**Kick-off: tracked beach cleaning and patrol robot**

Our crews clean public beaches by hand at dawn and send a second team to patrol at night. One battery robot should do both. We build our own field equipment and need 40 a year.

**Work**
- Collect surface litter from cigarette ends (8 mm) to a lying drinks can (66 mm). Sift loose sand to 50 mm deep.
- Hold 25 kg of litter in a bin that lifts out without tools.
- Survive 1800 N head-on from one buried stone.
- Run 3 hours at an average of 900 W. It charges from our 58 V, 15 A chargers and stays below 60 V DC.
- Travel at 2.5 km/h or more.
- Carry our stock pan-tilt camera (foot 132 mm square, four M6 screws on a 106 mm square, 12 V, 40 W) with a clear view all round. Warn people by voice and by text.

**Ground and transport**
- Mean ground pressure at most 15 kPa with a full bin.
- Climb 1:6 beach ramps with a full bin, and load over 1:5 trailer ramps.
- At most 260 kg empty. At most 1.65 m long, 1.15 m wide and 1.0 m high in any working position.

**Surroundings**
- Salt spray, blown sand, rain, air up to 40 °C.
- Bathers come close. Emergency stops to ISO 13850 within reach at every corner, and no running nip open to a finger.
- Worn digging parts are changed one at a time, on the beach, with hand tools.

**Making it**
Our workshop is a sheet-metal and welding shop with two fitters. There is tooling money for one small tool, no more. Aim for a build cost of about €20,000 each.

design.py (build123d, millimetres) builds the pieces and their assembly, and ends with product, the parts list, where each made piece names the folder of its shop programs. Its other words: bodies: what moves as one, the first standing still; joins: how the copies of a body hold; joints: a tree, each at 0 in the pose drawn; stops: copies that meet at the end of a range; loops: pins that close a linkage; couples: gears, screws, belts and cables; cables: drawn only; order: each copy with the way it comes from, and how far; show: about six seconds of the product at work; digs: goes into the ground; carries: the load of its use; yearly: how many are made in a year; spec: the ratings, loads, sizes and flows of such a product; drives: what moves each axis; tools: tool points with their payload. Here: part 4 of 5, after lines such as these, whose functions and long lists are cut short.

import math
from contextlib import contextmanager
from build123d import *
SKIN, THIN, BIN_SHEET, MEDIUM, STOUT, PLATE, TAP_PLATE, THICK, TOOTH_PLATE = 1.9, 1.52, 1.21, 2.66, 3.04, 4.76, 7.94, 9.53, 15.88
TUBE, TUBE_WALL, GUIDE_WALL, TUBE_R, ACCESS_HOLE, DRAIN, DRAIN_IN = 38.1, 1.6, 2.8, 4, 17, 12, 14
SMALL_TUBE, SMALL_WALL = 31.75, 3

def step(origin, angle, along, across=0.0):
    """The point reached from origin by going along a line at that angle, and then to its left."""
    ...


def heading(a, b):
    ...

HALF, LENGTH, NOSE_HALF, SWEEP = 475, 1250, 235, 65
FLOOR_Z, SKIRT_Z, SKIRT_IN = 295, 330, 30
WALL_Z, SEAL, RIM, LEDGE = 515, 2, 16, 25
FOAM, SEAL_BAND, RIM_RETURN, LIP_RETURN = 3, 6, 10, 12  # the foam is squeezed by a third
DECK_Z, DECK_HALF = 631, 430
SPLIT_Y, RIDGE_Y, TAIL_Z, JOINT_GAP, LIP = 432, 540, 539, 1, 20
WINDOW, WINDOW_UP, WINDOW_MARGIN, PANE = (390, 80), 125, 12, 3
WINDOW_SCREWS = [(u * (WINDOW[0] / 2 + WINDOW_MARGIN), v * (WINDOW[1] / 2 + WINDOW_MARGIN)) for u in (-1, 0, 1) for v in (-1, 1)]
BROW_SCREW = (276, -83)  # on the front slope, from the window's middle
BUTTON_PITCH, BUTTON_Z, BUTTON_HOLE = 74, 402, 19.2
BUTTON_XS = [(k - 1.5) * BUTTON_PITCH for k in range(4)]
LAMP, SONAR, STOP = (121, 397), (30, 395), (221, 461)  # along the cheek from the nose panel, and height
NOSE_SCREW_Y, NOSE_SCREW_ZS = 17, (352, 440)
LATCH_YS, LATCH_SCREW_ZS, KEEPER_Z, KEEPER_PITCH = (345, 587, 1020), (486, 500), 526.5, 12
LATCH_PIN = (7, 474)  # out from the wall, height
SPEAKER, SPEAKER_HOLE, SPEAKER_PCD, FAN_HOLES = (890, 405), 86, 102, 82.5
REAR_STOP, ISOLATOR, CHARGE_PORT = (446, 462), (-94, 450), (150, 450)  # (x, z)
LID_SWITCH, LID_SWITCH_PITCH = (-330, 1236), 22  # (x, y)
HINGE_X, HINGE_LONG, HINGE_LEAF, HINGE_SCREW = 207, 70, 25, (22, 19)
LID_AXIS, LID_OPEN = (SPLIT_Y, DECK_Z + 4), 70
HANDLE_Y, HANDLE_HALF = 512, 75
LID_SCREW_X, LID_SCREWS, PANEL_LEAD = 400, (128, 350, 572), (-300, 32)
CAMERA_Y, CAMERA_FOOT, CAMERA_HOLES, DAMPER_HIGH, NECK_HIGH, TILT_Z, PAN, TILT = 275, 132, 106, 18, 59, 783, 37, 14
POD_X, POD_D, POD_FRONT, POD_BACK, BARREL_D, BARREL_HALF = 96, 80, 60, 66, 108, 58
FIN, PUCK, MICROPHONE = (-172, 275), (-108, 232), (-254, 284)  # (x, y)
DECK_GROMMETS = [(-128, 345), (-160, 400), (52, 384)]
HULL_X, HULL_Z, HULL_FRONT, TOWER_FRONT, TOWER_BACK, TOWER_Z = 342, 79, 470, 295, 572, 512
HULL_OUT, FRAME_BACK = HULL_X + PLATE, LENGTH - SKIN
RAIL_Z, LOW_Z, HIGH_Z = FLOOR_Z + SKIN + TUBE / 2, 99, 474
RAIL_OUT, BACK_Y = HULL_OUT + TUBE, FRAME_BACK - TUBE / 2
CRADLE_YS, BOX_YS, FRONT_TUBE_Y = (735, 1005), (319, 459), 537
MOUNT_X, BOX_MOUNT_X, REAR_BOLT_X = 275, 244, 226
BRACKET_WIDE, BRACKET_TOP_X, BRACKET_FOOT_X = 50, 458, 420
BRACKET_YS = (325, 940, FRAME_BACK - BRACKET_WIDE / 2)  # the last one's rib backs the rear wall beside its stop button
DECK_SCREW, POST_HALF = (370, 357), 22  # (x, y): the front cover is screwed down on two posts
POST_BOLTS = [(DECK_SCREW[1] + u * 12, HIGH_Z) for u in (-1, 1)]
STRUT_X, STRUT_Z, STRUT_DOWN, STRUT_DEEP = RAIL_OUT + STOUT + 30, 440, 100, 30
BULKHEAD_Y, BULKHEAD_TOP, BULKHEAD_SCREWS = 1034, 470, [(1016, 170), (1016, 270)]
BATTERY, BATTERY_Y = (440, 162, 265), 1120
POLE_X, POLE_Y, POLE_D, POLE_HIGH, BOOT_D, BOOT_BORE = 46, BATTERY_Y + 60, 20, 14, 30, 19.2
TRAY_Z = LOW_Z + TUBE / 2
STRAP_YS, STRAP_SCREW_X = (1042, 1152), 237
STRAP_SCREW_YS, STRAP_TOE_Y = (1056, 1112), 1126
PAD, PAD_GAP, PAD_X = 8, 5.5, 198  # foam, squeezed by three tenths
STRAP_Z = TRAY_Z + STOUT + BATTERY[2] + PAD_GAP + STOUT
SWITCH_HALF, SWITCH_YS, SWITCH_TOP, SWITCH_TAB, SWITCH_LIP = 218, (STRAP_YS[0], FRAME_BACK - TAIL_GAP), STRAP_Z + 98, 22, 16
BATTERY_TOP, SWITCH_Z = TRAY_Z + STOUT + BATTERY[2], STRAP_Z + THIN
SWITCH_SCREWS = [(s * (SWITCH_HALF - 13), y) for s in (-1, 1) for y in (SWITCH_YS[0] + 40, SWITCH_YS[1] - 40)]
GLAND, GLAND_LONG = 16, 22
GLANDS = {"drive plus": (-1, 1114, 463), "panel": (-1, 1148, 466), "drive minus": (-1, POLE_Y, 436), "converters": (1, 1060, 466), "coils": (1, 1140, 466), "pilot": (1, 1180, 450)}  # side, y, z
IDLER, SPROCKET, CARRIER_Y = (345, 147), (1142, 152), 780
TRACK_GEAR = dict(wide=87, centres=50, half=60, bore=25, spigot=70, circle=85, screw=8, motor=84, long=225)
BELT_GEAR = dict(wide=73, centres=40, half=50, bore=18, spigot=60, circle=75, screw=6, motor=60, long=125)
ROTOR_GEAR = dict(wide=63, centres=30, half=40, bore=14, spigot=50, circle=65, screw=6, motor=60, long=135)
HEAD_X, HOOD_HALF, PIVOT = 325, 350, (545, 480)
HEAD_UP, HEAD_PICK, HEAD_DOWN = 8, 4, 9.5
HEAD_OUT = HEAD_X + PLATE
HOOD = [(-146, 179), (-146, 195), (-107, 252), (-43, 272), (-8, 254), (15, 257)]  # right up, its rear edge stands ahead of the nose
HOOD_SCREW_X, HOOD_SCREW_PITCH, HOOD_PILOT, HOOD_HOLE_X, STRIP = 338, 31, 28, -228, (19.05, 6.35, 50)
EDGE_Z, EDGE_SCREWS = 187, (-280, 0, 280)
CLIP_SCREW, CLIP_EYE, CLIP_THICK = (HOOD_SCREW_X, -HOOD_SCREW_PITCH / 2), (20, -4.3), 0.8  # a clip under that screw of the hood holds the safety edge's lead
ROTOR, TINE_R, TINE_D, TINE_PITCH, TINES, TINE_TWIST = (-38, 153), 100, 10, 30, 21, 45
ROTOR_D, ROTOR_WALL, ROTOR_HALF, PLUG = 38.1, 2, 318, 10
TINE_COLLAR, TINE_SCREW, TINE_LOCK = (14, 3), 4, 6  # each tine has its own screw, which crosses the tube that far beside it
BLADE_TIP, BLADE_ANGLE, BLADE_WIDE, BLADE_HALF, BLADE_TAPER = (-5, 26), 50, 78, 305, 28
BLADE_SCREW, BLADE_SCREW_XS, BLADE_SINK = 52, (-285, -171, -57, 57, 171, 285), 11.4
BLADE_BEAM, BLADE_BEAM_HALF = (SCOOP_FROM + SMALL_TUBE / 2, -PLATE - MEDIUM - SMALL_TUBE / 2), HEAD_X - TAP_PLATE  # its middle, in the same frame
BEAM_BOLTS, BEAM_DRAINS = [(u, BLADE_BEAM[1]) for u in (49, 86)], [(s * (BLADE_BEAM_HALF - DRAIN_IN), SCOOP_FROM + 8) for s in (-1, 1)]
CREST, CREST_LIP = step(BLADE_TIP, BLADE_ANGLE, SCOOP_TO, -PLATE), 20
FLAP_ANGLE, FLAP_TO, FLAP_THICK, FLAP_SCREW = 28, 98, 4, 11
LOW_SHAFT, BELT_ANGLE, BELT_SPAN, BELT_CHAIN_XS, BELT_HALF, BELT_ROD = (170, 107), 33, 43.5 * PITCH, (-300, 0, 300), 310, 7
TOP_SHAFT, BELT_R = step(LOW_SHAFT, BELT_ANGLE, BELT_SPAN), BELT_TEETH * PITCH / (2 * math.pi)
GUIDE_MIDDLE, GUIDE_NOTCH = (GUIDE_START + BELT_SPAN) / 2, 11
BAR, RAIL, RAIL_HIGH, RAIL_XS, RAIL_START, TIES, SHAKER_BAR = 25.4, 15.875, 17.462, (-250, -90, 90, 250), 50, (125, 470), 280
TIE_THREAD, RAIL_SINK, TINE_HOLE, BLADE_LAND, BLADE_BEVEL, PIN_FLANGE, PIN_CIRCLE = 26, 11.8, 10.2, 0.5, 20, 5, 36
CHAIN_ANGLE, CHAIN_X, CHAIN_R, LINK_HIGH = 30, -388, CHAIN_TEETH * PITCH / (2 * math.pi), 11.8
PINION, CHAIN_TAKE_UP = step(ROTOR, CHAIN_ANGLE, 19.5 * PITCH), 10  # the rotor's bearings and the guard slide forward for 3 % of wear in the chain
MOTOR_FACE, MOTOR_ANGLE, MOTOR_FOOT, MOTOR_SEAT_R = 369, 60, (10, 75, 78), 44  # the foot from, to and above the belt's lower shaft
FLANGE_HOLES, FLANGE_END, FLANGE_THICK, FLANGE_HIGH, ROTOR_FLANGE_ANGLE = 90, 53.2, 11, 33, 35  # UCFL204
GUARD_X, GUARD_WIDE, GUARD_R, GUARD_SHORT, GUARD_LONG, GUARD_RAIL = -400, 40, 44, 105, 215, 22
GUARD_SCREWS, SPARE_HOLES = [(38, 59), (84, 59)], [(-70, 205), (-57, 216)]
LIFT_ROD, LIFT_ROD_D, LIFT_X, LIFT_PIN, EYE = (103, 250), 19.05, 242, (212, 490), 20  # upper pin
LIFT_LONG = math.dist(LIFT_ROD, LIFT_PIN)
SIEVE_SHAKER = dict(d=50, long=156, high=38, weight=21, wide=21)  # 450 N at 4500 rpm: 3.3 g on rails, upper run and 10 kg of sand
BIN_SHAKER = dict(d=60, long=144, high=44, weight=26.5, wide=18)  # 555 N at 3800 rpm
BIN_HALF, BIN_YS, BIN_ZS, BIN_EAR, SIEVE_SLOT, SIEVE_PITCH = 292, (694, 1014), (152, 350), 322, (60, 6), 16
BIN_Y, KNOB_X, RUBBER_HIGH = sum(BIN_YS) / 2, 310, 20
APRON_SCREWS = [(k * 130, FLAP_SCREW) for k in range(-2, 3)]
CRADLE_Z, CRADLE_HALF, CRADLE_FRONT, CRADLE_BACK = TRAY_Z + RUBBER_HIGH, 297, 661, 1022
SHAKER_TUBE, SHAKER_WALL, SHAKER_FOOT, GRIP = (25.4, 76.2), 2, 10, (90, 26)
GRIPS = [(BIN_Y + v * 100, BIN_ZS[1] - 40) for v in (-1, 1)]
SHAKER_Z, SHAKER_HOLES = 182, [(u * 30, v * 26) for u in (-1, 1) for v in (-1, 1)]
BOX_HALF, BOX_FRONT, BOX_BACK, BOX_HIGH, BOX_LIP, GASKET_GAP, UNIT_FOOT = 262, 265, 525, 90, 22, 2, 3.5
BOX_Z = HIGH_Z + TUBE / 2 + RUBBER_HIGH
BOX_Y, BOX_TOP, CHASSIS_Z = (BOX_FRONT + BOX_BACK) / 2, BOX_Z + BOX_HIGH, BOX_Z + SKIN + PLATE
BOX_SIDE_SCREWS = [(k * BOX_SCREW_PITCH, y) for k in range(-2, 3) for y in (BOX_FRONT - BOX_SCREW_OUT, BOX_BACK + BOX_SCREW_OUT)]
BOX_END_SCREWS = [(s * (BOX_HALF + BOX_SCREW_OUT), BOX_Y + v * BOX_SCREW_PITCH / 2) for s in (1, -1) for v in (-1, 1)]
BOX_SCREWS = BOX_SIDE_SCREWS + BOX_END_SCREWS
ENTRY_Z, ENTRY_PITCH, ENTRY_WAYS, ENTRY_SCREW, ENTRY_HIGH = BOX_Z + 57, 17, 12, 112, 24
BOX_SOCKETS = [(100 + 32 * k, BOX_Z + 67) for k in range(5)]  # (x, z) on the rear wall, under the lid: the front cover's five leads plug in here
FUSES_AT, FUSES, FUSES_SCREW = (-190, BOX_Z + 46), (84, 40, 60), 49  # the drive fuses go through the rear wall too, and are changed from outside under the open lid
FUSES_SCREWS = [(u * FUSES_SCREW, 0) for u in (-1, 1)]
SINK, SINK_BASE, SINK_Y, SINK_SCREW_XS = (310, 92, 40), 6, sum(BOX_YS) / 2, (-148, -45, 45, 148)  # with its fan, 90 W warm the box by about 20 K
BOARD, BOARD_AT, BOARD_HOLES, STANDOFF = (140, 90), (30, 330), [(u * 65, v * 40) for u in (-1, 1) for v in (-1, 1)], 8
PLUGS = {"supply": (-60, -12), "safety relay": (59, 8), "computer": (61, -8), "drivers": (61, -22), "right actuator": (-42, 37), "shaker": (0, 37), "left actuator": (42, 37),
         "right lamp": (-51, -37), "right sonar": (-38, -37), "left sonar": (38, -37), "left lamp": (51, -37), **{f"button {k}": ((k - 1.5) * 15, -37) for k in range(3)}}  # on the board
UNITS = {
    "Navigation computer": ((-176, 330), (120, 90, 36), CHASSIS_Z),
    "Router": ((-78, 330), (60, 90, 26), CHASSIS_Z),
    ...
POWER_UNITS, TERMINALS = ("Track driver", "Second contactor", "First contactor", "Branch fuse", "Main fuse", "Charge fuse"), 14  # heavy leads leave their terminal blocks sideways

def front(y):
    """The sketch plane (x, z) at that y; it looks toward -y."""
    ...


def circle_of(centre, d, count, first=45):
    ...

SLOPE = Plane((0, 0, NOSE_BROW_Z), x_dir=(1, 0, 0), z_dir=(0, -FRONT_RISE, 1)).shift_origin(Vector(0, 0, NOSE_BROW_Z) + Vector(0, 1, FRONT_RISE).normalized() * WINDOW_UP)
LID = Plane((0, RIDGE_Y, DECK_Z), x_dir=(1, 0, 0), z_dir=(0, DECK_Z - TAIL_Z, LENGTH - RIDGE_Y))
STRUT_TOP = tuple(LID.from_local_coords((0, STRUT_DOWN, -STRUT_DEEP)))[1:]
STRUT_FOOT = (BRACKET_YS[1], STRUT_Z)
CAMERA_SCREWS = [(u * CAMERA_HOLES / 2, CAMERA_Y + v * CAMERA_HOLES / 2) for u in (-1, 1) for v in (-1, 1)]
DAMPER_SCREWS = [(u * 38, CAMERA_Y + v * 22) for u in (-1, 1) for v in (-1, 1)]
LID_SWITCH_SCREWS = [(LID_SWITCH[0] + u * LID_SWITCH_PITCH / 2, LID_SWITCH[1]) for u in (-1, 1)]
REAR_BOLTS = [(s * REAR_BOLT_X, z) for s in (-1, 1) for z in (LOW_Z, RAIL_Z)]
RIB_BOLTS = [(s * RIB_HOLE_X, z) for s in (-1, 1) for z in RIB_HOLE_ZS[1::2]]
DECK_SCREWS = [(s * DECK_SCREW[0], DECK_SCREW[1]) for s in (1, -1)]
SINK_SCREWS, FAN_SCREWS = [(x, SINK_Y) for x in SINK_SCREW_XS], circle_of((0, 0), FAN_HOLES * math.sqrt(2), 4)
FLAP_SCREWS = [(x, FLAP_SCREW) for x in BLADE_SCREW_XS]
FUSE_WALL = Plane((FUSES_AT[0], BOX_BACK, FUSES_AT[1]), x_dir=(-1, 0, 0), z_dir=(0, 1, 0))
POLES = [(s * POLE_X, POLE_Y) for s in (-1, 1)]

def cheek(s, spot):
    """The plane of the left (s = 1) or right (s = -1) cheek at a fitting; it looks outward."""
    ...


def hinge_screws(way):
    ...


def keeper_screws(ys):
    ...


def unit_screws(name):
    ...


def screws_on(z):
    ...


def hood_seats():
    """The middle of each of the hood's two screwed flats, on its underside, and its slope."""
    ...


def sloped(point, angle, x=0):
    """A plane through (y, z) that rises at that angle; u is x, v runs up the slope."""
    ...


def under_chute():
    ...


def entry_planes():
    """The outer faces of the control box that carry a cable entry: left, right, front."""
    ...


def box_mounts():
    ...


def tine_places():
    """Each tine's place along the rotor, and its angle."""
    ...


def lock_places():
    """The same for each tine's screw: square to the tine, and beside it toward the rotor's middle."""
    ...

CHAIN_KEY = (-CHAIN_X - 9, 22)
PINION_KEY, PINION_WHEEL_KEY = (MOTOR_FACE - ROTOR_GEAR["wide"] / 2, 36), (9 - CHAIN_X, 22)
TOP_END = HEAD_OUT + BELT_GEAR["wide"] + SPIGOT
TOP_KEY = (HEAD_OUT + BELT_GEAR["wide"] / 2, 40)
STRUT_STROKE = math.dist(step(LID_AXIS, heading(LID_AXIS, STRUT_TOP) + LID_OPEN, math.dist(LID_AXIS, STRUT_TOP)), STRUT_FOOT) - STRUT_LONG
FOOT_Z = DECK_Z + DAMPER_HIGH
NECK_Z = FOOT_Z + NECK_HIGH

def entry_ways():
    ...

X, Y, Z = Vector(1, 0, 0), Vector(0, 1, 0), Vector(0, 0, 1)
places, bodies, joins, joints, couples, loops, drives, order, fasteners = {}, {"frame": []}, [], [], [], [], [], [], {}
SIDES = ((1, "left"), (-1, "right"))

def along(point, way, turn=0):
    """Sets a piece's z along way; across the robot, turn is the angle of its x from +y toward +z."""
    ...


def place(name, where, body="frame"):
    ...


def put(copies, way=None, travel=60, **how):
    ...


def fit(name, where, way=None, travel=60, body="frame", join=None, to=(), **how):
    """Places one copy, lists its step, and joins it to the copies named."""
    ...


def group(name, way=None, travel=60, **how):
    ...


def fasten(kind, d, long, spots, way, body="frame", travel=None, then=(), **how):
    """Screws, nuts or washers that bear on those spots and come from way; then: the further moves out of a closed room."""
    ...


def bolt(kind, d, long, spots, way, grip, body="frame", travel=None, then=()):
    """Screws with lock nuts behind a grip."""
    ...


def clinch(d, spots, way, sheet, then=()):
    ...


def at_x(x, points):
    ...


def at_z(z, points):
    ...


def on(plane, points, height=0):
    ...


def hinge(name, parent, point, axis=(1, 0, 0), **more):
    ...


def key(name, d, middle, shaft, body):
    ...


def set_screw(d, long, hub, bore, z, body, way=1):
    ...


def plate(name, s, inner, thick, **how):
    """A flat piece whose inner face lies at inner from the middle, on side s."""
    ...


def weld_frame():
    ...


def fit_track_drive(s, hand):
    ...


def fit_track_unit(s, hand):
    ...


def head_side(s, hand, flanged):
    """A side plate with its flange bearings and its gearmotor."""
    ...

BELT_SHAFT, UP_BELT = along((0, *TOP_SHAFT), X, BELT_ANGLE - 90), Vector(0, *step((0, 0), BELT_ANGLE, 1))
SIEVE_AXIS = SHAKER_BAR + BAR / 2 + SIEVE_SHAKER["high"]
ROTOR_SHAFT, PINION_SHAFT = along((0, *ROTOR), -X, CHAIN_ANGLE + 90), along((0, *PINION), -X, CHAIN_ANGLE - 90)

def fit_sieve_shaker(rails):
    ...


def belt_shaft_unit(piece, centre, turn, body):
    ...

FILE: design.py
def build_head():
    blade = sloped(BLADE_TIP, BLADE_ANGLE)
    flanged = [(ROTOR, ROTOR_FLANGE_ANGLE, "rotor"), (LOW_SHAFT, BELT_ANGLE, "lower shaft"), (TOP_SHAFT, BELT_ANGLE, "belt")]
    rotor = ROTOR_SHAFT
    head_side(1, "left", flanged[:2])
    with group("belt bed", -X, 60):
        for t in TIES:
            fit("Head tie", sloped(step(LOW_SHAFT, BELT_ANGLE, t), BELT_ANGLE).location, -X, 700, "head")
        rails = [sloped(step(LOW_SHAFT, BELT_ANGLE, 0, BAR / 2), BELT_ANGLE, x) for x in RAIL_XS]
        for bed in rails:
            fit("Wear rail", bed.location, bed.z_dir, 40, "head")
            fasten("Countersunk screw", 5, 30, on(bed, [(0, t) for t in TIES], RAIL_HIGH - 0.05), bed.z_dir, "head")
        fit_sieve_shaker(rails)
    low_wheels = belt_shaft_unit("Lower shaft", LOW_SHAFT, BELT_ANGLE + 90, "lower shaft")
    top_wheels = belt_shaft_unit("Top shaft", TOP_SHAFT, BELT_ANGLE - 90, "belt")
    belt = fit("Sieve belt", Pos(0, 0, 0), body="head", in_place="wound")
    with group("scoop and blade", -Y, 120):
        lip = sloped(CREST, FLAP_ANGLE)
        beam = fit("Blade beam", blade.location, body="head")
        for s, _ in SIDES:
            fit("Beam end", blade.location * Pos(BLADE_BEAM_HALF if s > 0 else -HEAD_X, 0, 0), X * s, 20, "head", "weld", [beam])
        fit("Scoop", blade.location, blade.z_dir, 30, "head")
        fit("Blade", blade.location, blade.z_dir, 30, "head")
        bolt("Countersunk screw", 5, 50, on(blade, [(x, BLADE_SCREW) for x in BLADE_SCREW_XS], -0.1), blade.z_dir, PLATE + MEDIUM + SMALL_TUBE - 0.1, "head")
        fit("Scoop flap", lip.offset(-MEDIUM - FLAP_THICK).location, lip.y_dir, 30, "head")
        fit("Flap strip", lip.offset(-MEDIUM - FLAP_THICK - STOUT).location, lip.y_dir, 80, "head")
        fasten("Button screw", 4, 10, on(lip, FLAP_SCREWS), lip.z_dir, "head")
    with group("tined rotor", -X, 130):
        tube = fit("Rotor tube", rotor, body="rotor")
        fit("Drive stub", rotor, -X, 30, "rotor", "weld", [tube])
        fit("Idle stub", along((0, *ROTOR), X), X, 30, "rotor", "weld", [tube])
        for z, angle in tine_places():
            where = rotor * Pos(0, 0, z) * Rot(0, 0, angle) * Rot(0, 90, 0)
            fit("Tine", where, Plane(where).z_dir, 2 * TINE_R, "rotor")
        for z, angle in lock_places():
            across = Plane(rotor * Pos(0, 0, z) * Rot(0, 0, angle) * Rot(0, 90, 0))
            bolt("Cap screw", TINE_SCREW, 45, on(across, [(0, 0)], ROTOR_D / 2), across.z_dir, ROTOR_D, "rotor")
    with group("lift rod and actuators", -X, 60):
        fit("Lift rod", along((0, *LIFT_ROD), X), body="head")
        for s, hand in SIDES:
            collar = lambda x: (fit("Collar", along((s * x, *LIFT_ROD), X * s, 120), X * s, HEAD_X + 10 - x, "head"), set_screw(6, 6, places["Collar"][-1], LIFT_ROD_D, 6, "head"))
            collar(2)
            collar(LIFT_X - EYE / 2 - 12.2)
            down = Vector(0, *LIFT_ROD) - Vector(0, *LIFT_PIN)
            where = Plane((s * LIFT_X, *LIFT_PIN), x_dir=X, z_dir=down).location
            where = where if Plane(where).y_dir.Y < 0 else where * Rot(0, 0, 180)
            case, rod = put([place("Actuator case", where, f"{hand} actuator"), place("Actuator rod", where, f"{hand} lift")], X * s, 110)
            collar(LIFT_X + EYE / 2 + 0.2)
            hinge(f"{hand} actuator", "frame", (s * LIFT_X, *LIFT_PIN), range=[-15, 25])
            joints.append({"name": f"{hand} lift", "type": "slide", "on": f"{hand} actuator", "moves": f"{hand} lift", "at": [s * LIFT_X, *LIFT_ROD], "axis": list(down.normalized()), "range": [lift_stroke(-HEAD_UP), lift_stroke(HEAD_DOWN)]})
            loops.append({"between": [f"{hand} lift", "head"], "at": [s * LIFT_X, *LIFT_ROD], "axis": [1, 0, 0]})
            drives.append({"joint": f"{hand} lift", "by": [case, rod], "rated": 1500, "peak": 2000, "speed": 10, "brake": True})
    head_side(-1, "right", flanged)
    for s, _ in SIDES:
        fasten("Hex bolt", 10, 25, at_x(s * HEAD_OUT, [LIFT_ROD] + [step(LOW_SHAFT, BELT_ANGLE, t) for t in TIES]), X * s, "head")
        fasten("Hex bolt", 8, 16, at_x(s * HEAD_OUT, [step(BLADE_TIP, BLADE_ANGLE, *p) for p in BEAM_BOLTS]), X * s, "head")
    for seat, (_, _, body) in zip(places["Flange bearing"], flanged[:2] + flanged):
        set_screw(5, 5, seat, 20, FLANGE_HIGH - 4, body)
    fit("End washer 6", BELT_SHAFT * Pos(0, 0, TOP_END), X, 15, "belt")
    fasten("Button screw", 6, 16, [(TOP_END + 2, *TOP_SHAFT)], X, "belt")
    wheels = []
    for shaft, seat, flip, body in ((PINION_SHAFT, PINION_WHEEL_KEY, 0, "rotor drive"), (rotor, CHAIN_KEY, 180, "rotor")):
        key("Key 6x6x22", 20, seat[0], shaft, body)
        wheels.append(fit("Chain wheel", shaft * Pos(0, 0, -CHAIN_X) * Rot(flip, 0, 0), -X, 50, body))
        set_screw(6, 8, places["Chain wheel"][-1], 20, 14, body, -1)
    chain = fit("Rotor chain", Pos(CHAIN_X, 0, 0), body="head", in_place="wound")
    guard = Pos(GUARD_X, *ROTOR) * Rot(CHAIN_ANGLE, 0, 0)
    with group("chain guard", -X, 90):
        band = fit("Guard band", guard, body="head")
        fit("Guard plate", guard, -X, 20, "head", "weld", [band])
        fit("Guard foot", guard, Plane(guard).z_dir, 20, "head", "weld", [band])
    fasten("Button screw", 5, 8, at_x(-HEAD_OUT - MEDIUM, [step(ROTOR, CHAIN_ANGLE, *p) for p in GUARD_SCREWS]), -X, "head")
    with group("hood and safety edge", (0, -0.5, 0.87), 150):
        fit("Hood", Pos(0, 0, 0), body="head")
        fit("Safety edge", Pos(0, HOOD[0][0], EDGE_Z), -Y, 30, "head")
        fasten("Button screw", 4, 8, [(x, HOOD[0][0] + THIN, EDGE_Z) for x in EDGE_SCREWS], Y, "head")
    fit("Lead clip", sloped(*hood_seats()[1]).location * Pos(*CLIP_SCREW, THIN), Z, 20, "head")
    for k, (seat, angle) in enumerate(hood_seats()):
        plane, spots = sloped(seat, angle), [(s * HOOD_SCREW_X, v * HOOD_SCREW_PITCH / 2) for s in (-1, 1) for v in (-1, 1)]
        fasten("Button screw", 6, 8, [plane.from_local_coords((*p, THIN + CLIP_THICK * ((k, p) == (1, CLIP_SCREW)))) for p in spots], plane.z_dir, "head")
    joints.insert(0, {"name": "head", "type": "hinge", "on": "frame", "moves": "head", "at": [0, *PIVOT], "axis": [1, 0, 0], "range": [-HEAD_UP, HEAD_DOWN], "holds_by": ["Actuator case-1", "Actuator rod-1"]})
    for name, centre in (("rotor drive", PINION), ("rotor", ROTOR), ("belt", TOP_SHAFT), ("lower shaft", LOW_SHAFT), ("sieve shaker", step(LOW_SHAFT, BELT_ANGLE, SIEVE_AXIS))):
        hinge(name, "head", (0, *centre))
    couples.extend([{"follows": "rotor", "drive": "rotor drive", "between": wheels[::-1], "belt": chain},
                    *[{"follows": "lower shaft", "drive": "belt", "between": list(pair), "belt": belt} for pair in zip(low_wheels, top_wheels)]])


def lift_stroke(angle):
    """How far the actuators run out when the head is lowered by that angle."""
    return round(math.dist(LIFT_PIN, step(PIVOT, heading(PIVOT, LIFT_ROD) + angle, math.dist(PIVOT, LIFT_ROD))) - LIFT_LONG, 1)


def fit_head():
    with group("pickup head", Z, 520):
        build_head()
    for s, _ in SIDES:
        fit("Pivot pin", along((s * HULL_OUT, *PIVOT), X * s), X * s, 36)
        fasten("Cap screw", 5, 10, at_x(s * (HULL_OUT + PIN_FLANGE), circle_of(PIVOT, PIN_CIRCLE, 2, 90)), X * s)
    with group("bridge", Z, 120):
        tubes = [fit("Bridge tube", Pos(0, BOX_YS[0], HIGH_Z))]
        ends = [plate("Bridge end", 1, HULL_X - THICK, THICK, way=X, join="weld", to=tubes)]
        tubes.append(fit("Bridge tube", Pos(0, BOX_YS[1], HIGH_Z), -X, join="weld", to=ends))
        plate("Bridge end", -1, HULL_X - THICK, THICK, way=-X, join="weld", to=tubes)
        for x in [s * LIFT_X + end * (EYE / 2 + 0.3) - PLATE * (end < 0) for s in (1, -1) for end in (1, -1)]:
            fit("Lift lug", Pos(x, 0, 0), -Z, join="weld", to=tubes[:1])
        for spot in box_mounts():
            fit("Rubber mount", Pos(*spot, HIGH_Z + TUBE / 2), Z, 30)
        fasten("Cap screw", 6, 8, at_z(HIGH_Z + TUBE / 2 - TUBE_WALL, box_mounts()), -Z, travel=50)
    grip = EYE + 0.6 + 2 * PLATE
    for s, hand in SIDES:
        fasten("Hex bolt", 10, 16, at_x(s * HULL_OUT, [(y, HIGH_Z) for y in BOX_YS]), X * s)
        with group(f"{hand} cover post", X * s, 30):
            post = fit("Cover post", Pos(s * HULL_OUT, DECK_SCREW[1], 0) * Rot(0, 0, 90 - 90 * s))
            clinch(5, [(s * DECK_SCREW[0], DECK_SCREW[1], DECK_Z - SKIN - STOUT)], -Z, post)
        fasten("Hex bolt", 6, 16, at_x(s * (HULL_OUT + STOUT), POST_BOLTS), X * s)
        bolt("Hex bolt", 10, 45, [(s * (LIFT_X - grip / 2), *LIFT_PIN)], -X * s, grip)


def fit_units(z, screw, slide=0):
    """slide: how far each unit is lowered nearer the middle, to pass what overhangs the ends."""
    for name, (spot, _, stands) in UNITS.items():
        if stands == z:
            fit(name, Pos(*spot, z), path=[[-math.copysign(slide, spot[0]), 0, 4], [0, 0, 100]])
            fasten("Cap screw", 4, screw, at_z(z + UNIT_FOOT, unit_screws(name)), Z)


def panel_part(pieces, plane, nut):
    """A fitting that goes through the skin from outside, and its nut."""
    put([place(name, plane.location) for name in pieces], plane.z_dir, 60)
    fit(nut, along(plane.origin - plane.z_dir * SKIN, -plane.z_dir), -plane.z_dir, 55)


def fit_switch_box():
    with group("switch box with glands", path=[[0, -3, 0], [0, 0, 7], [0, -38, 0], [0, 0, 200]]):  # slid back over the isolator, it drops over the poles
        box = fit("Switch box", Pos(0, 0, 0))
        for s, _ in SIDES:
            clinch(4, at_z(SWITCH_TOP - THIN, [p for p in SWITCH_SCREWS if p[0] * s > 0]), -Z, box, (X * -40 * s, Z * 60))
        for s, y, z in GLANDS.values():
            fit("Gland", along((s * SWITCH_HALF, y, z), X * s), X * s, 20)
            fit("Gland nut", along((s * (SWITCH_HALF - THIN), y, z), -X * s), -X * s, 40)
        for x, z in (ISOLATOR, CHARGE_PORT):
            fit("Tail seal", along((x, FRAME_BACK, z), -Y), Y, 20, join="glue", to=[box])
    fit_units(SWITCH_Z, 12, 20)
    for spot in POLES:
        fit("Pole boot", Pos(*spot, BATTERY_TOP), Z, 120, join="press", to=["Battery-1"])
    put([place("Lid spacer", Pos(*spot, SWITCH_TOP)) for spot in SWITCH_SCREWS], Z, 20)
    with group("switch lid with gasket", path=[[0, 0, 14], [0, -30, 0], [0, 0, 100]]):
        lid = fit("Switch lid", Pos(0, 0, 0))
        fit("Switch gasket", Pos(0, 0, SWITCH_TOP + GASKET_GAP - FOAM), -Z, 20, join="glue", to=[lid])
    fasten("Button screw", 4, 10, at_z(SWITCH_TOP + GASKET_GAP + THIN, SWITCH_SCREWS), Z)


def fit_tail():
    with group("rear wall with switches", Y, 80):
        fit("Rear wall", Pos(0, 0, 0))
        for s, _ in SIDES:
            plane = Plane((s * REAR_STOP[0], LENGTH, REAR_STOP[1]), x_dir=-X, z_dir=Y)
            fit("Stop guard", plane.location, Y, 40)
            panel_part(["Stop button"], plane, "Panel nut M22")
        for name, (x, z) in (("Isolator", ISOLATOR), ("Charge socket", CHARGE_PORT)):
            panel_part([name], Plane((x, LENGTH, z), x_dir=-X, z_dir=Y), "Panel nut M22")
        fit("Lid switch", Pos(*LID_SWITCH, WALL_Z), Z, 20)
        fasten("Button screw", 4, 10, at_z(WALL_Z - SKIN, LID_SWITCH_SCREWS), -Z)
    for height in (LOW_Z, RAIL_Z):
        bolt("Button screw", 6, 12, [(x, LENGTH, z) for x, z in REAR_BOLTS if z == height], Y, SKIN + TUBE_WALL, travel=45)
    bolt("Button screw", 5, 12, [(x, LENGTH, z) for x, z in RIB_BOLTS], Y, SKIN + STOUT, travel=60)
    fit("Battery", Pos(0, BATTERY_Y, TRAY_Z + STOUT), path=[[0, 0, 420]])
    with group("battery strap with pads", Z, 420):
        strap = fit("Battery strap", Pos(0, 0, 0))
        clinch(4, at_z(STRAP_Z - STOUT, screws_on(SWITCH_Z)), -Z, strap)
        for s, _ in SIDES:
            fit("Battery pad", Pos(s * PAD_X, sum(STRAP_YS) / 2, STRAP_Z - STOUT - PAD), -Z, 20, join="glue", to=[strap])
    fasten("Hex bolt", 6, 12, [(s * STRAP_SCREW_X, y, TRAY_Z + 2 * STOUT) for s in (-1, 1) for y in STRAP_SCREW_YS], Z)
    fit_switch_box()
    fit("Bulkhead", Pos(0, 0, 0), Z, 420)
    for s, _ in SIDES:
        fasten("Hex bolt", 5, 8, at_x(s * (HULL_X - SKIN), BULKHEAD_SCREWS), -X * s)


def fit_cradle():
    mounts = [(s * MOUNT_X, y) for s in (-1, 1) for y in CRADLE_YS]
    put([place("Rubber mount", Pos(*spot, TRAY_Z)) for spot in mounts], Z, 30)
    fasten("Cap screw", 6, 8, at_z(TRAY_Z - TUBE_WALL, mounts), -Z, travel=50)
    with group("cradle with shaker", Z, 400):
        cradle = fit("Cradle", Pos(0, 0, 0))
        clinch(6, [(s * KNOB_X, BIN_Y, BIN_ZS[1] - SKIN) for s in (-1, 1)], -Z, cradle)
        fit("Shaker tube", Pos(0, CRADLE_FRONT + SHAKER_TUBE[0] / 2, SHAKER_Z), -Y, 40, join="weld", to=[cradle])
        foot = front(CRADLE_FRONT).shift_origin((0, CRADLE_FRONT, SHAKER_Z))
        case, rotor = put([place("Shaker case", foot.location), place("Shaker rotor", foot.location, "shaker")], -Y, 40)
        fasten("Cap screw", 5, 20, on(foot, SHAKER_HOLES, -SHAKER_WALL), Y, travel=50)
        for way in (-1, 1):
            fasten("Lock nut", 5, 0, on(foot, [p for p in SHAKER_HOLES if p[1] * way > 0], SHAKER_FOOT), -Y, travel=8.5, then=(Z * 60 * way,))
    fasten("Button screw", 6, 8, at_z(CRADLE_Z + SKIN, mounts), Z)
    hinge("shaker", "frame", (0, CRADLE_FRONT - BIN_SHAKER["high"], SHAKER_Z))
    drives.append({"joint": "shaker", "by": [case, rotor], "rated": 0.12, "peak": 0.3, "speed": 22800, "brake": False})


def fit_control_box():
    with group("control box with heat sink", Z, 160):
        box = fit("Control box", Pos(0, 0, 0))
        for k, (s, _) in enumerate(SIDES):
            end = fit("Box end", Pos(0, BOX_Y, 0) * Rot(0, 0, 90 - 90 * s) * Pos(0, -BOX_Y, 0), X * s, 40, join="weld", to=[box])
            clinch(4, at_z(BOX_TOP - SKIN, BOX_END_SCREWS[2 * k:2 * k + 2]), -Z, end)
        clinch(4, at_z(BOX_TOP - SKIN, BOX_SIDE_SCREWS), -Z, box)
        fit("Chassis plate", Pos(0, 0, BOX_Z + SKIN), Z, 120)
        fit("Heat sink", Pos(0, SINK_Y, BOX_Z), -Z, 20)
        fasten("Button screw", 4, 12, at_z(CHASSIS_Z, SINK_SCREWS), Z)
        fan = along((0, SINK_Y, BOX_Z - SINK[2]), -Z)
        fit("Sink fan", fan, -Z, 20)
        fasten("Cap screw", 4, 30, on(Plane(fan), FAN_SCREWS, 25), -Z)
        for plane in entry_planes():
            fit("Cable entry", plane.location, plane.z_dir, 40)
            fasten("Button screw", 4, 8, on(plane, [(u * ENTRY_SCREW, 0) for u in (-1, 1)], -SKIN), -plane.z_dir, travel=40)
        fit("Drive fuses", FUSE_WALL.location, Y, 100)
        fasten("Button screw", 4, 8, on(FUSE_WALL, FUSES_SCREWS, -SKIN), -Y, travel=80)
    fasten("Button screw", 6, 12, at_z(CHASSIS_Z, box_mounts()), Z)
    fit_units(CHASSIS_Z, 8)
    for x, z in BOX_SOCKETS:
        panel_part(["Box socket"], Plane((x, BOX_BACK, z), x_dir=-X, z_dir=Y), "Panel nut M12")
    spots = [(BOARD_AT[0] + u, BOARD_AT[1] + v) for u, v in BOARD_HOLES]
    put([place("Standoff", Pos(*spot, CHASSIS_Z)) for spot in spots], Z, 20)
    fit("Controller board", Pos(*BOARD_AT, CHASSIS_Z + STANDOFF), Z, 100)
    fasten("Button screw", 3, 6, at_z(CHASSIS_Z + STANDOFF + 1.6, spots), Z)
    put([place("Lid spacer", Pos(*spot, BOX_TOP)) for spot in BOX_SCREWS], Z, 20)
    with group("box lid with gasket", Z, 40):
        lid = fit("Box lid", Pos(0, 0, 0))
        fit("Box gasket", Pos(0, 0, BOX_TOP + GASKET_GAP - FOAM), -Z, 20, join="glue", to=[lid])
    fasten("Button screw", 4, 10, at_z(BOX_TOP + GASKET_GAP + SKIN, BOX_SCREWS), Z)


def latch_place(s, y):
    return Pos(s * HALF, y, 0) * Rot(0, 0, 90 - 90 * s)

def fit_walls():
    for s, hand in SIDES:
        with group(f"{hand} wall with fittings", X * s, 280):
            wall = fit(f"{hand.title()} wall", Pos(0, 0, 0))
            panel_part(["Lamp housing", "Lamp ring", "Lamp lens"], cheek(s, LAMP), "Lamp nut")
            panel_part(["Sonar"], cheek(s, SONAR), "Panel nut M30")
            fit("Stop guard", cheek(s, STOP).location, cheek(s, STOP).z_dir, 40)
            panel_part(["Stop button"], cheek(s, STOP), "Panel nut M22")
            if s > 0:
                fit("Speaker", along((HALF, *SPEAKER), X), X, 60)
                fasten("Button screw", 4, 10, at_x(HALF - SKIN, circle_of(SPEAKER, SPEAKER_PCD, 4)), -X)
            else:
                fit("Vent", Plane((-HALF, *SPEAKER), x_dir=-Y, z_dir=-X).location, -X, 20, join="glue", to=[wall])  # bedded in sealant
                fit("Fan", along((SKIN - HALF, *SPEAKER), X), X, 60)
                fasten("Button screw", 4, 10, at_x(-HALF, circle_of(SPEAKER, FAN_HOLES * math.sqrt(2), 4)), -X)
            for k, y in enumerate(LATCH_YS):
                name = f"{hand} latch {k + 1}"
                put([place("Latch base", latch_place(s, y)), place("Latch lever", latch_place(s, y), name)], X * s, 30)
                fasten("Button screw", 4, 6, [(s * (HALF - SKIN), y, z) for z in LATCH_SCREW_ZS], -X * s)
                hinge(name, "frame", (s * (HALF + LATCH_PIN[0]), y, LATCH_PIN[1]), (0, s, 0), range=[0, 75], holds_by=[f"Latch lever-{len(places['Latch lever'])}", f"Latch keeper-{len(places['Latch lever'])}"])
            fit("Wall seal", Pos(s * (HALF - RIM_RETURN + SEAL_BAND / 2), 0, WALL_Z), Z, 30, join="glue", to=[wall])
        fasten("Button screw", 6, 10, [(s * BRACKET_TOP_X, y, WALL_Z) for y in BRACKET_YS], Z)
        fasten("Button screw", 6, 10, [(s * BRACKET_FOOT_X, y, FLOOR_Z) for y in BRACKET_YS], -Z)
    with group("nose panel with buttons", -Y, 70):
        fit("Nose panel", Pos(0, 0, 0))
        for x, cap in zip(BUTTON_XS, ("Power lamp", "Raise button", "Lower button", "Reset button")):
            panel_part(["Button body", cap], front(0).shift_origin((x, 0, BUTTON_Z)), "Panel nut M19")
    for s, _ in SIDES:
        bolt("Button screw", 5, 12, [(s * (NOSE_HALF - SKIN), NOSE_SCREW_Y, z) for z in NOSE_SCREW_ZS], -X * s, 2 * SKIN, then=(Y * 70, Z * 300))


def fit_camera():
    axis = Pos(0, CAMERA_Y, 0)
    pods = axis * Rot(0, 0, PAN) * Pos(0, 0, TILT_Z) * Rot(-TILT, 0, 0)
    fit("Camera damper", axis, Z, 30)
    fasten("Hex bolt", 6, 16, at_z(DECK_Z - SKIN - STOUT, DAMPER_SCREWS), -Z)
    glass = lambda s: pods * Pos(s * POD_X, 3 - POD_FRONT, 0) * Rot(90, 0, 0)
    base, turret, pod, *_ = put([place("Camera base", axis), place("Camera turret", axis * Rot(0, 0, PAN), "pan"), place("Camera pods", pods, "tilt"),
                                 place("Camera glass", glass(-1), "tilt"), place("Camera lamp glass", glass(1), "tilt")], Z, 40)
    for x, y in CAMERA_SCREWS:
        fasten("Button screw", 6, 16, [(x, y, FOOT_Z + 6)], Z)
    hinge("pan", "frame", (0, CAMERA_Y, NECK_Z), (0, 0, 1))
    hinge("tilt", "pan", (0, CAMERA_Y, TILT_Z), (*step((0, 0), PAN, 1), 0), range=[TILT - 90, TILT + 90])
    drives.extend([{"joint": "pan", "by": [base, turret], "rated": 3, "peak": 5, "speed": 60, "brake": True}, {"joint": "tilt", "by": [turret, pod], "rated": 2, "peak": 3, "speed": 40, "brake": True}])


def strut_bolt(s, spot, body, then, **how):
    fasten("Hex bolt", 8, 50, [(s * RAIL_OUT, *spot)], -X * s, body, then=then, **how)
    fasten("Washer", 8, 0, [(s * (RAIL_OUT + STOUT + 35.3), *spot)], X * s, body, 13, then, **how)
    fasten("Lock nut", 8, 0, [(s * (RAIL_OUT + STOUT + 36.9), *spot)], X * s, body, 11, then, **how)


def fit_covers():
    under = DECK_Z - SKIN
    unlatched = {f"Latch lever-{k + 1}": [15 if k < len(LATCH_YS) else -15, 0, 0] for k in range(2 * len(LATCH_YS))}
    with group("front cover and lid", path=[[0, 0, 30], [0, -40, 0], [0, 0, 260]], aside=unlatched):
        cover = fit("Front cover", Pos(0, 0, 0))
        fit("Camera support", Pos(0, 0, 0), -Z, join="weld", to=[cover])
        fit("Deck seal", along((0, SPLIT_Y - JOINT_GAP / 2, DECK_Z - LIP / 2), Y), Y, 20, join="glue", to=[cover])
        fit("Window", SLOPE.offset(-SKIN - PANE).location, -SLOPE.z_dir, 30, join="glue", to=[cover])  # bedded in silicone, round its screws too
        fit("Display", SLOPE.offset(-SKIN - PANE).location, -SLOPE.z_dir, 30)
        fasten("Button screw", 3, 12, on(SLOPE, WINDOW_SCREWS), SLOPE.z_dir)
        bolt("Button screw", 3, 8, on(SLOPE, [BROW_SCREW]), SLOPE.z_dir, SKIN)
        fit_camera()
        fit("Fin aerial", Pos(*FIN, DECK_Z), Z, 30)
        fit("Panel nut M12", along((*FIN, under), -Z), -Z, 20)
        fit("Satellite puck", Pos(*PUCK, DECK_Z), Z, 20, join="glue", to=[cover])
        fit("Microphone", Pos(*MICROPHONE, DECK_Z) * Rot(0, 0, -15), Z, 20)
        fasten("Button screw", 4, 10, [(*MICROPHONE, under)], -Z)
        for spot in DECK_GROMMETS:
            fit("Grommet", Pos(*spot, DECK_Z), Z, 20, join="snap", to=[cover])
        with group("lid with panel", Y, 60):
            top = fit("Lid top", Pos(0, 0, 0), body="lid")
            for s, hand in SIDES:
                fit(f"{hand.title()} lid side", Pos(0, 0, 0), X * s, 40, "lid", "weld", [top])
            for s, hand in SIDES:
                fit(f"{hand.title()} lid stiffener", LID.location, -LID.z_dir, 60, "lid")
            bolt("Button screw", 4, 12, on(LID, [(s * LID_SCREW_X, v) for s in (-1, 1) for v in LID_SCREWS]), LID.z_dir, SKIN + STOUT, "lid")
            laminate, cells = put([place("Panel laminate", LID.location, "lid"), place("Panel cells", LID.location, "lid")], LID.z_dir, 20)
            joins.extend([[laminate, top, "glue"], [cells, laminate, "glue"]])  # the cells come laminated in
            fit("Lid magnet", LID.location * Pos(LID_SWITCH[0], LID.to_local_coords(Vector(*LID_SWITCH, TAIL_Z)).Y, -SKIN), -LID.z_dir, 40, "lid", "glue", [top])
            fit("Junction box", LID.location * Pos(*PANEL_LEAD, -SKIN), -LID.z_dir, 30, "lid", "glue", [top])
            fit("Handle", Pos(0, HANDLE_Y, DECK_Z), Z, 20, "lid")
            fasten("Button screw", 3, 8, [(s * HANDLE_HALF, HANDLE_Y, under) for s in (-1, 1)], -Z, "lid")
        for s, _ in SIDES:
            put([place("Fixed leaf", Pos(s * HINGE_X, *LID_AXIS)), place("Moving leaf", Pos(s * HINGE_X, *LID_AXIS), "lid")], Z, 20)
        for way, body in ((-1, "frame"), (1, "lid")):
            bolt("Button screw", 4, 12, at_z(DECK_Z + 3, hinge_screws(way)), Z, 3 + SKIN, body)
        # A hand moves the lid, but the gas struts hold it open and end its travel, and the latches hold it shut
        hinge("lid", "frame", (0, *LID_AXIS), range=[0, LID_OPEN], holds_by="hand", after={f"{hand} latch {k}": 75 for _, hand in SIDES for k in (2, 3)})
        for s, hand in SIDES:
            for y in LATCH_YS:
                body = "lid" if y > SPLIT_Y else "frame"
                fit("Latch keeper", latch_place(s, y), X * s, 20, body)
                fasten("Button screw", 3, 5, at_x(s * (HALF - SKIN), keeper_screws([y])), -X * s, body, 20, (Z * -120,))
            up = Vector(0, *STRUT_TOP) - Vector(0, *STRUT_FOOT)
            where = Plane((s * STRUT_X + s * 0.15, *STRUT_FOOT), x_dir=X, z_dir=up).location
            with group(f"{hand} strut and posts", -Z, 120):
                put([place("Strut rod", where, f"{hand} strut"), place("Strut cylinder", where, f"{hand} strut slide")])
                for spot, body in ((STRUT_TOP, "lid"), (STRUT_FOOT, "frame")):
                    fit("Strut post", along((s * (RAIL_OUT + STOUT), *spot), X * s), -X * s, 20, body)
            strut_bolt(s, STRUT_TOP, "lid", (Z * -300,))
            hinge(f"{hand} strut", "frame", (s * STRUT_X, *STRUT_FOOT), range=[-25, 2])
            joints.append({"name": f"{hand} strut slide", "type": "slide", "on": f"{hand} strut", "moves": f"{hand} strut slide", "at": [s * STRUT_X, *STRUT_TOP], "axis": list(up.normalized()), "range": [0, round(STRUT_STROKE + 0.05, 1)]})
            loops.append({"between": [f"{hand} strut slide", "lid"], "at": [s * STRUT_X, *STRUT_TOP], "axis": [1, 0, 0]})
    fasten("Button screw", 5, 8, at_z(DECK_Z, DECK_SCREWS), Z)
    lifted = {copy: [0, 0, 500] for copy in bodies["lid"]}
    for s, _ in SIDES:
        strut_bolt(s, STRUT_FOOT, "frame", (Y * 60, X * -20 * s, Z * 250), aside=lifted)


weld_frame()
for s, hand in SIDES:
    fit_track_drive(s, hand)
fit_cradle()
fit_tail()
fit_head()
fit_control_box()
fit_walls()
for s, hand in SIDES:
    fit_track_unit(s, hand)
with group("bin with grips", path=[[0, 15, 0], [0, 0, 400]]):  # slid back, its apron passes the belt
    litter_bin = fit("Bin", Pos(0, 0, 0))
    chute = under_chute()
    fit("Bin apron", chute.location, chute.z_dir, 30)
    fit("Apron strip", chute.offset(FLAP_THICK).location, chute.z_dir, 30)
    fasten("Button screw", 4, 10, on(chute, APRON_SCREWS, -BIN_SHEET), -chute.z_dir)
    for s, _ in SIDES:
        for spot in GRIPS:
            fit("Grip trim", Pos(s * (BIN_HALF - BIN_SHEET), *spot) * Rot(0, 0, 90 - 90 * s), -X * s, 20, join="snap", to=[litter_bin])
put([place("Star knob", Pos(s * KNOB_X, BIN_Y, BIN_ZS[1] + BIN_SHEET)) for s in (-1, 1)], Z, 20)
fit_covers()


def copies(name, piece):
    return [where * piece for where in places[name]]


cables = []


def cable(d, *corners, finish="black rubber"):
    """A cable through corners (x, y, z) or (x, y, z, body), each rounded to four diameters where there is room."""
    spots, owners = [Vector(c[:3]) for c in corners], [(*c, "frame")[3] for c in corners]
    runs = [b - a for a, b in zip(spots, spots[1:])]
    through = [(owners[0], spots[0], runs[0])]
    for k in range(1, len(runs)):
        before, after = runs[k - 1], runs[k]
        room = min(before.length * (0.95 if k == 1 else 0.48), after.length * (0.95 if k == len(runs) - 1 else 0.48))
        back = min(4 * d * math.tan(math.radians(before.get_angle(after)) / 2), room)
        through += [(owners[k], spots[k] - before.normalized() * back, before), (owners[k], spots[k] + after.normalized() * back, after)]
    through.append((owners[-1], spots[-1], runs[-1]))
    cables.append({"d": d, "finish": finish, "through": [[body, [round(v, 1) for v in spot], [round(v, 3) for v in way.normalized()]] for body, spot, way in through]})


def socket(name, u=0, rise=30):
    """The two corners by which a cable rises from a socket of the board or a unit, u from the middle of its row."""
    if name in PLUGS:
        x, y, top, rise = BOARD_AT[0] + PLUGS[name][0], BOARD_AT[1] + PLUGS[name][1], CHASSIS_Z + STANDOFF + 9, 2 * rise
    else:
        (x, y), (_, _, high), stands = UNITS[name]
        x, y, top = (x, y + u, stands + high + TERMINALS) if name in POWER_UNITS else (x + u, y, stands + high + 6)
    return [(x, y, top), (x, y, min(top + rise, BOX_TOP - 9) if y < BOX_BACK else top + rise)]


def stud(name, s, v, run=25):
    """The two corners by which a heavy lead's lug leaves a terminal block toward the left (s = 1), the right (-1) or the tail (0)."""
    (x, y), (_, deep, high), stands = UNITS[name]
    return [(x + s * (TERMINALS / 2 + out), y + (v if s else deep / 2 - 6 + out), stands + high + TERMINALS / 2) for out in (0, run)]


def side_entry(s, way, x):
    """The two corners by which a cable leaves the left or right end of the control box, out to x; the ways count from the front."""
    return [(s * reach, BOX_Y + entry_ways()[way][0], ENTRY_Z) for reach in (BOX_HALF - 22, x)]


def front_entry(s, way, outside, inside=22):
    """The same through the front wall; the ways count from the left or right end."""
    return [(-s * entry_ways()[way][0], BOX_FRONT - out, ENTRY_Z) for out in (-inside, outside)]


def lane(s, way, x, z, end, high):
    """From a side entry behind the cover post, down into the space above the track, aft along it, and up again at its end."""
    inner, outer = side_entry(s, way, x)
    return [inner, outer, (s * x, outer[1], z), (s * x, end, z), (s * x, end, high)]


def behind(plane, deep, run=30):
    return [tuple(plane.origin - plane.z_dir * (deep + extra)) for extra in (run, 0)]


def through_gland(name, outside=25, inside=35):
    """The two corners by which a cable enters the switch box."""
    s, y, z = GLANDS[name]
    return [(s * x, y, z) for x in (SWITCH_HALF + GLAND_LONG + outside, SWITCH_HALF - inside)]


def fuse_way(u):
    """The corners by which a light lead leaves the back of the drive fuses, u from their middle."""
    x, y = FUSES_AT[0] + u, BOX_BACK - FUSES[2]
    return [(x, y, FUSES_AT[1] - 6), (x, y - 24, FUSES_AT[1] - 6), (x, y - 24, BOX_TOP - 7)]


def lay_supply():
    red, blue = "red plastic", "blue plastic"
    pole_z, fuse_z = BATTERY_TOP + POLE_HIGH, stud("Main fuse", 0, 0)[0][2]
    isolator = lambda u: [(ISOLATOR[0] + u, LENGTH - deep, ISOLATOR[1]) for deep in (80, 38)]
    minus = lambda u, v, z: [(u - POLE_X, POLE_Y + v, pole_z), (u - POLE_X, POLE_Y + v, z)]
    fuse_end = lambda s, toward: (FUSES_AT[0] + s * FUSES[0] / 2, *toward[1:])
    # battery, main fuse, isolator, the two contactors and the drive fuses
    cable(10, (POLE_X, POLE_Y, pole_z), (POLE_X, POLE_Y, fuse_z), stud("Main fuse", 0, 0)[0], finish=red)
    fused = stud("Main fuse", -1, -12, 32)
    cable(10, *fused, (fused[1][0], LENGTH - 80, ISOLATOR[1]), *isolator(6), finish=red)
    cable(10, isolator(-6)[1], stud("First contactor", 0, 0)[0], finish=red)
    cable(10, stud("First contactor", -1, -17)[0], stud("Second contactor", 1, -17)[0], finish=red)
    feed, back = lane(-1, 11, 421, 343, 1058, 470)[1:], lane(-1, 10, 435, 324, *GLANDS["drive minus"][1:])[1:]
    cable(10, fuse_end(-1, feed[0]), *feed, (-350, 1058, 470), through_gland("drive plus")[0], stud("Second contactor", -1, 17)[0], finish=red)
    cable(10, fuse_end(-1, back[0]), *back, *minus(-4, 0, back[-1][2])[::-1], finish=blue)
    coil = socket("First contactor", 0, 18)
    cable(5, *socket("Safety relay", 10), *lane(1, 9, 435, 324, *GLANDS["coils"][1:]), through_gland("coils")[1], (coil[1][0], GLANDS["coils"][1], coil[1][2]), *coil[::-1])
    cable(4, *socket("First contactor", -8, 18), *socket("Second contactor", 0, 18)[::-1])
    # the converters, behind the isolator and ahead of the contactors
    cable(10, *stud("First contactor", 1, 17, 32), *stud("Branch fuse", -1, 17, 20)[::-1], finish=red)
    cable(5, *minus(5, -3, fuse_z), *stud("Branch fuse", 0, 0, 20)[::-1], finish=blue)
    cable(8, *socket("Converter 24 V", -15, 40), *lane(1, 11, 421, 343, *GLANDS["converters"][1:]), (40, *GLANDS["converters"][1:]), *socket("Branch fuse", -4, 34)[::-1])
    # charging, on the battery's side of the isolator
    cable(10, stud("Main fuse", 1, -12)[0], stud("Charge fuse", -1, -12)[0], finish=red)
    cable(5, *socket("Charge fuse", 17, 20), *socket("Solar charger", -40, 30)[::-1], finish=red)
    charger = socket("Solar charger", -28, 22)
    cable(5, *minus(5, 3, 425), (0, 1205, 425), (charger[1][0], 1205, 425), *charger[::-1], finish=blue)
    cable(8, (CHARGE_PORT[0] - 4, LENGTH - 30, CHARGE_PORT[1]), *socket("Solar charger", -12, 30)[::-1])
    # the charging socket's pilot contacts lie in the stop circuit, in series with the left rear button
    pilot, stop = (CHARGE_PORT[0] + 5, LENGTH - 30, CHARGE_PORT[1]), (REAR_STOP[0] - 5, LENGTH - 40, REAR_STOP[1])
    cable(4, pilot, (pilot[0], *GLANDS["pilot"][1:]), through_gland("pilot")[0], (stop[0], GLANDS["pilot"][1], stop[2]), stop)
    # the panel's lead hangs in a loop behind the hinge, long enough for the open lid
    lead = [(*LID.from_local_coords((PANEL_LEAD[0], PANEL_LEAD[1] - ahead, -SKIN - 7)), "lid") for ahead in (28, 62)]
    charger, y = socket("Solar charger", 25, 48), GLANDS["panel"][1]
    cable(5, *lead, (-300, 500, 592, "lid"), (-300, 620, 555), (-362, 540, 530), (-395, 520, 500), (-416, 540, 392), (-416, 1038, 392), (-416, 1038, 490), (-330, y, 490),
          *through_gland("panel"), (-120, y, charger[1][2]), (charger[1][0], y, charger[1][2]), *charger[::-1])
    # from the drive fuses to the four drivers, and the board's supply by way of its own fuse there
    for v, finish in ((36, red), (24, blue)):
        lug = stud("Track driver", -1, v)[0]
        cable(9, fuse_end(1, lug), lug, finish=finish)
    for d, u, name, v in ((7, 0, "Rotor driver", -20), (7, 32, "Belt driver", -20), (4, 20, "Sieve driver", -20), (6, -16, "Converter 24 V", 18), (6, -30, "supply", 0)):
        cable(d, *fuse_way(u), *socket(name, v, 60)[::-1])


def lay_sides():
    motor_y, flank = SPROCKET[0] - TRACK_GEAR["centres"], HULL_X - (TRACK_GEAR["wide"] - TRACK_GEAR["motor"]) / 2 - 1
    power, signal = (flank, motor_y + 12, 388), (flank - 3, motor_y - 8, 430)  # the glands on a track motor and on its brake
    for s, hand in SIDES:
        for d, v, over, way, low, (x, y, z) in ((13, -37, (403, 570), 6, 313, power), (7, -21, (420, 578), 7, 330, signal)):
            cable(d, *stud("Track driver", s, v, 50), (s * 150, *over), *lane(s, way, 421, low, y, z), (s * x, y, z))
        cable(5, *socket("Safety relay", s * 5), (s * 150, 437, 584), *lane(s, 8, REAR_STOP[0], 320, 1150, REAR_STOP[1]), (s * REAR_STOP[0], LENGTH - 40, REAR_STOP[1]))
        cable(5, *socket("Safety relay", s * 14), *side_entry(s, 0, 332), (s * 400, 205, 545), *behind(cheek(s, STOP), 40, 40))
        lamp, inside = behind(cheek(s, LAMP), 46, 25), -4 if s > 0 else 22  # the left plugs stand right behind their ways
        cable(5, *socket(f"{hand} lamp", 0, 16), *front_entry(s, 1, 60, inside), (s * 200, 140, 525), (*lamp[0][:2], 510), *lamp)
        cable(4, *socket(f"{hand} sonar", 0, 16), *front_entry(s, 2, 70, inside), (s * 140, 160, 420), (s * 160, 50, 395), *behind(cheek(s, SONAR), 30, 20))
        top = places["Actuator case"][0 if s > 0 else 1]
        gland = [(*(top * Pos(0, 38, z)).position, f"{hand} actuator") for z in (-15, 28)]
        cable(6, *socket(f"{hand} actuator", 0, 22), *front_entry(s, 0, 36), (s * 170, 222, 570), *gland)
    stop = (5 - REAR_STOP[0], LENGTH - 40, REAR_STOP[1])
    cable(4, (LID_SWITCH[0], LID_SWITCH[1] - 8, WALL_Z + 4), (LID_SWITCH[0], 1208, WALL_Z + 4), (LID_SWITCH[0], 1180, 480), (stop[0], 1180, stop[2]), stop)
    # buttons, loudspeaker, fans and shaker
    for k, x in enumerate(BUTTON_XS):
        cable(4, *(socket(f"button {k}", 0, 16) if f"button {k}" in PLUGS else socket("Safety relay", -10)), *front_entry(-1, 4 + k, 90), (x, 120, BUTTON_Z), (x, 32, BUTTON_Z))
    out = side_entry(1, 5, 444)
    cable(4, *socket("Navigation computer", 40), *out, (444, out[1][1], 470), (460, 420, 440), (460, 780, 440), (400, 850, SPEAKER[1]), (400, *SPEAKER), (HALF - 36, *SPEAKER))
    out, x = side_entry(-1, 9, 444), SKIN + 12 - HALF
    cable(4, *socket("Converter 12 V", 20, 60), (-200, 430, 598), *out, (-444, out[1][1], 470), (x, 490, SPEAKER[1]), (x, SPEAKER[0] - 46, SPEAKER[1]))
    z = BOX_Z - SINK[2] - 12
    cable(4, *socket("Converter 12 V", 12), *side_entry(1, 2, 292), (292, SINK_Y, z), (46, SINK_Y, z))
    out, y = side_entry(-1, 5, 392), CRADLE_FRONT - BIN_SHAKER["high"]
    cable(5, *socket("shaker", 0, 22), *out, (-392, out[1][1], 380), (-392, 730, 380), (-334, 730, 380), (-334, 730, 310), (-312, 700, 250), (-312, y, SHAKER_Z), (-72, y, SHAKER_Z))


def lay_head():
    """The motors' and the safety edge's leads lie along the head, and cross to the frame beside its pivot."""
    on_head = lambda *spots: [(*spot, "head") for spot in spots]
    over_bridge = lambda s: [*side_entry(s, 3, 308), (s * 308, 400, 528), (s * 308, 505, 528), *on_head((s * 316, 505, 440))]
    gland, inner = step(PINION, MOTOR_ANGLE, 130, ROTOR_GEAR["centres"]), ROTOR_GEAR["motor"] / 2 - 1 - PINION_KEY[0]
    cable(10, *socket("Rotor driver", -8, 60), (-180, 360, 585), *over_bridge(-1), *on_head((-305, 330, 370), (inner + 42, gland[0] + 65, gland[1] - 18), (inner + 42, *gland), (inner, *gland)))
    tail, end = [step(TOP_SHAFT, 0, BELT_GEAR["half"] + 18 + BELT_GEAR["long"] + more, BELT_GEAR["centres"]) for more in (40, 0)]
    x, over = TOP_KEY[0], tail[1] + 58
    cable(9, *socket("Belt driver", 18, 60), *side_entry(1, 10, x), (x, 500, over + 16), *on_head((x, PIVOT[0] + 20, over), (x, tail[0], over), (x, *tail), (x, *end)))
    clipped = on(sloped(*hood_seats()[1]), [(CLIP_SCREW[0] + CLIP_EYE[0], CLIP_SCREW[1] + v) for v in (22, -20)], THIN + CLIP_EYE[1])
    cable(8, *socket("Safety relay", 18), *over_bridge(1), *on_head((318, 235, 285), (318, 200, 255), (342, 170, 240), (336, 125, 198), (336, 60, 198), (350, -10, 235), *clipped,
                                                                    (365, -148, 200), (HOOD_HALF, -157, EDGE_Z)))
    # the sieve shaker's lead passes between the belt's edge and the head plate, and is tied along the shaker bar
    on_belt = lambda *spots: [(x, *step(LOW_SHAFT, BELT_ANGLE, t, over), "head") for x, t, over in spots]
    x, beside = 4 - HEAD_X, SHAKER_BAR + BAR / 2 + 3
    cable(5, *socket("Sieve driver", 0, 28), *side_entry(-1, 4, 296), (-296, 410, 528), (-296, 508, 528), *on_head((-302, 508, 445)),
          *on_belt((x, 400, 92), (x, GUIDE_MIDDLE, 92), (x, GUIDE_MIDDLE, 0), (-275, beside, 0), (-150, beside, 0), (-110, SIEVE_AXIS, -12), (-SIEVE_SHAKER["long"] / 2, SIEVE_AXIS, -12)))


def lay_cover():
    """The front cover's leads run round the control box to its sockets, where a hand unplugs them under the open lid."""
    under = DECK_Z - 17
    drop = lambda k: [(*DECK_GROMMETS[k], DECK_Z + 20), (*DECK_GROMMETS[k], under)]
    leads = [(3, [(MICROPHONE[0] + 11, MICROPHONE[1] + 43, DECK_Z + 27), (-225, 390, DECK_Z + 22), *drop(1)], "Navigation computer", -30),
             (4, [(35, CAMERA_Y + 50, FOOT_Z + 30), (45, 360, FOOT_Z + 20), *drop(2)], "Navigation computer", -45),
             (3, [(PUCK[0], PUCK[1] + 23, DECK_Z + 5), (PUCK[0] + 8, 300, DECK_Z + 5), *drop(0)], "Router", -15),
             (3, [(*FIN, DECK_Z - 14), (*FIN, under - 3), (FIN[0], 212, under - 3)], "Router", 15),
             (5, [*behind(SLOPE, SKIN + PANE + 20, 30)[::-1], (0, 196, under - 9)], "Navigation computer", 25)]
    for k, ((d, start, unit, u), (x, z)) in enumerate(zip(leads, BOX_SOCKETS[::-1])):
        out, back = 298 + 7 * k, BOX_BACK + 45 + 7 * k
        cable(d, *start, (out, *start[-1][1:]), (out, start[-1][1] + 30 + 10 * k, 596), (out, back, 596), (x, back, z), (x, BOX_BACK + 14, z))
        inside = [(x, BOX_BACK - 12, z), (x, BOX_BACK - 40, z), (x, 430, BOX_TOP - 9)]
        cable(d, *inside, *socket(unit, u, 60)[::-1])
        if d > 3:  # camera and display take their power from the converter
            cable(d, *inside, *socket("Converter 12 V", 2 * k - 2, 60)[::-1])


def lay_harness():
    lay_supply()
    lay_sides()
    lay_head()
    lay_cover()
    # inside the control box: supplies, CAN, and the relay's outputs
    for a, u, b, v, d in (("Converter 24 V", 0, "Converter 12 V", -24, 6), ("Rotor driver", 14, "Sieve driver", 20, 3), ("Converter 24 V", 9, "Safety relay", 0, 4),
                          ("Converter 12 V", -18, "Navigation computer", 0, 5), ("Converter 12 V", -8, "Router", 0, 4), ("Navigation computer", 12, "Router", -5, 4),
                          ("Navigation computer", 50, "computer", 0, 4), ("Track driver", -30, "drivers", 0, 4), ("Track driver", -10, "Rotor driver", 20, 3), ("Track driver", -5, "Belt driver", -9, 3),
                          ("Safety relay", -18, "safety relay", 0, 6), *[("Safety relay", 2 - 2 * k, f"{name} driver", v, 4) for k, (name, v) in enumerate((("Belt", 4), ("Track", -20), ("Rotor", 8)))]):
        cable(d, *socket(a, u, 60), *socket(b, v, 60)[::-1])


lay_harness()


def tapped(d, spots, way, deep, pitch=None, male=False):
    """Threads of a piece, each from a spot along way."""
    pitch = pitch or {3: 0.5, 4: 0.7, 5: 0.8, 6: 1, 8: 1.25, 10: 1.5, 12: 1.75, 16: 2}[d]
    return [{"male": male, "d": d, "pitch": pitch, "from": list(Vector(spot)), "to": list(Vector(spot) + Vector(way) * deep)} for spot in spots]


def gear_threads(gear):
    return [t for s in (-1, 1) for t in tapped(gear["screw"], at_x(s * gear["wide"] / 2, circle_of((0, 0), gear["circle"], 4)), -X * s, 16)]


def made(folder, material, finish, **more):
    return {"folder": folder, "material": material, "finish": finish, **more}


def bought(name, finish, grams=None, **more):
    return {"bought": name, "finish": finish, **({"grams": grams} if grams else {}), **more}


ALLOY, STEEL, S355, STAINLESS, SHAFTING = "aluminium 5052-H32", "mild steel S235", "structural steel S355", "stainless steel 304", "stainless steel 316"
WHITE, BLACK, GREY, CAMERA_GREY, BRIGHT = "white paint", "black paint", "#4a4a52 paint", "#aeb5b2 paint", "stainless steel"
O = [(0, 0, 0)]
CAMERA = "vehicle pan-tilt camera with lamp, 12 V 40 W, IP66, stepper motors, worm gearbox 50:1, slip ring"
TRACK_MOTOR = "brushless motor 48 V 1000 W 3000 rpm, IP65, with hand-released brake and 1024-line encoder, worm gearbox size 50, 25:1"
BELT_MOTOR = "brushless motor 48 V 250 W 3000 rpm, IP65, with Hall sensors, worm gearbox size 40, 50:1"
ROTOR_MOTOR = "brushless motor 48 V 400 W 3000 rpm, IP65, with Hall sensors, worm gearbox size 30, 15:1"
ACTUATOR = "linear actuator 24 V 60 W, 1500 N, stroke 100, self-locking to 2500 N, with potentiometer and end switches"
SHAKER, STRUT, BUTT, LATCH = "vibration motor 24 V 50 W 3800 rpm, 555 N, IP67", "gas strut 150 N, stroke 200, with eyes", "stainless butt hinge 70 x 50", "stainless toggle latch 60, rear mount"
SIEVE_MOTOR = "brushless vibration motor 48 V 50 W 4500 rpm, 450 N, IP67"
CONTACTOR = "sealed contactor 150 A, coil 24 V 3 W, with mirror contact"
HEADLAMP, SOLAR, PUSH = "LED headlamp 24 V 15 W with halo ring", "flexible solar panel 18 V 80 W", "lit push button 19 mm, 24 V, IP67"
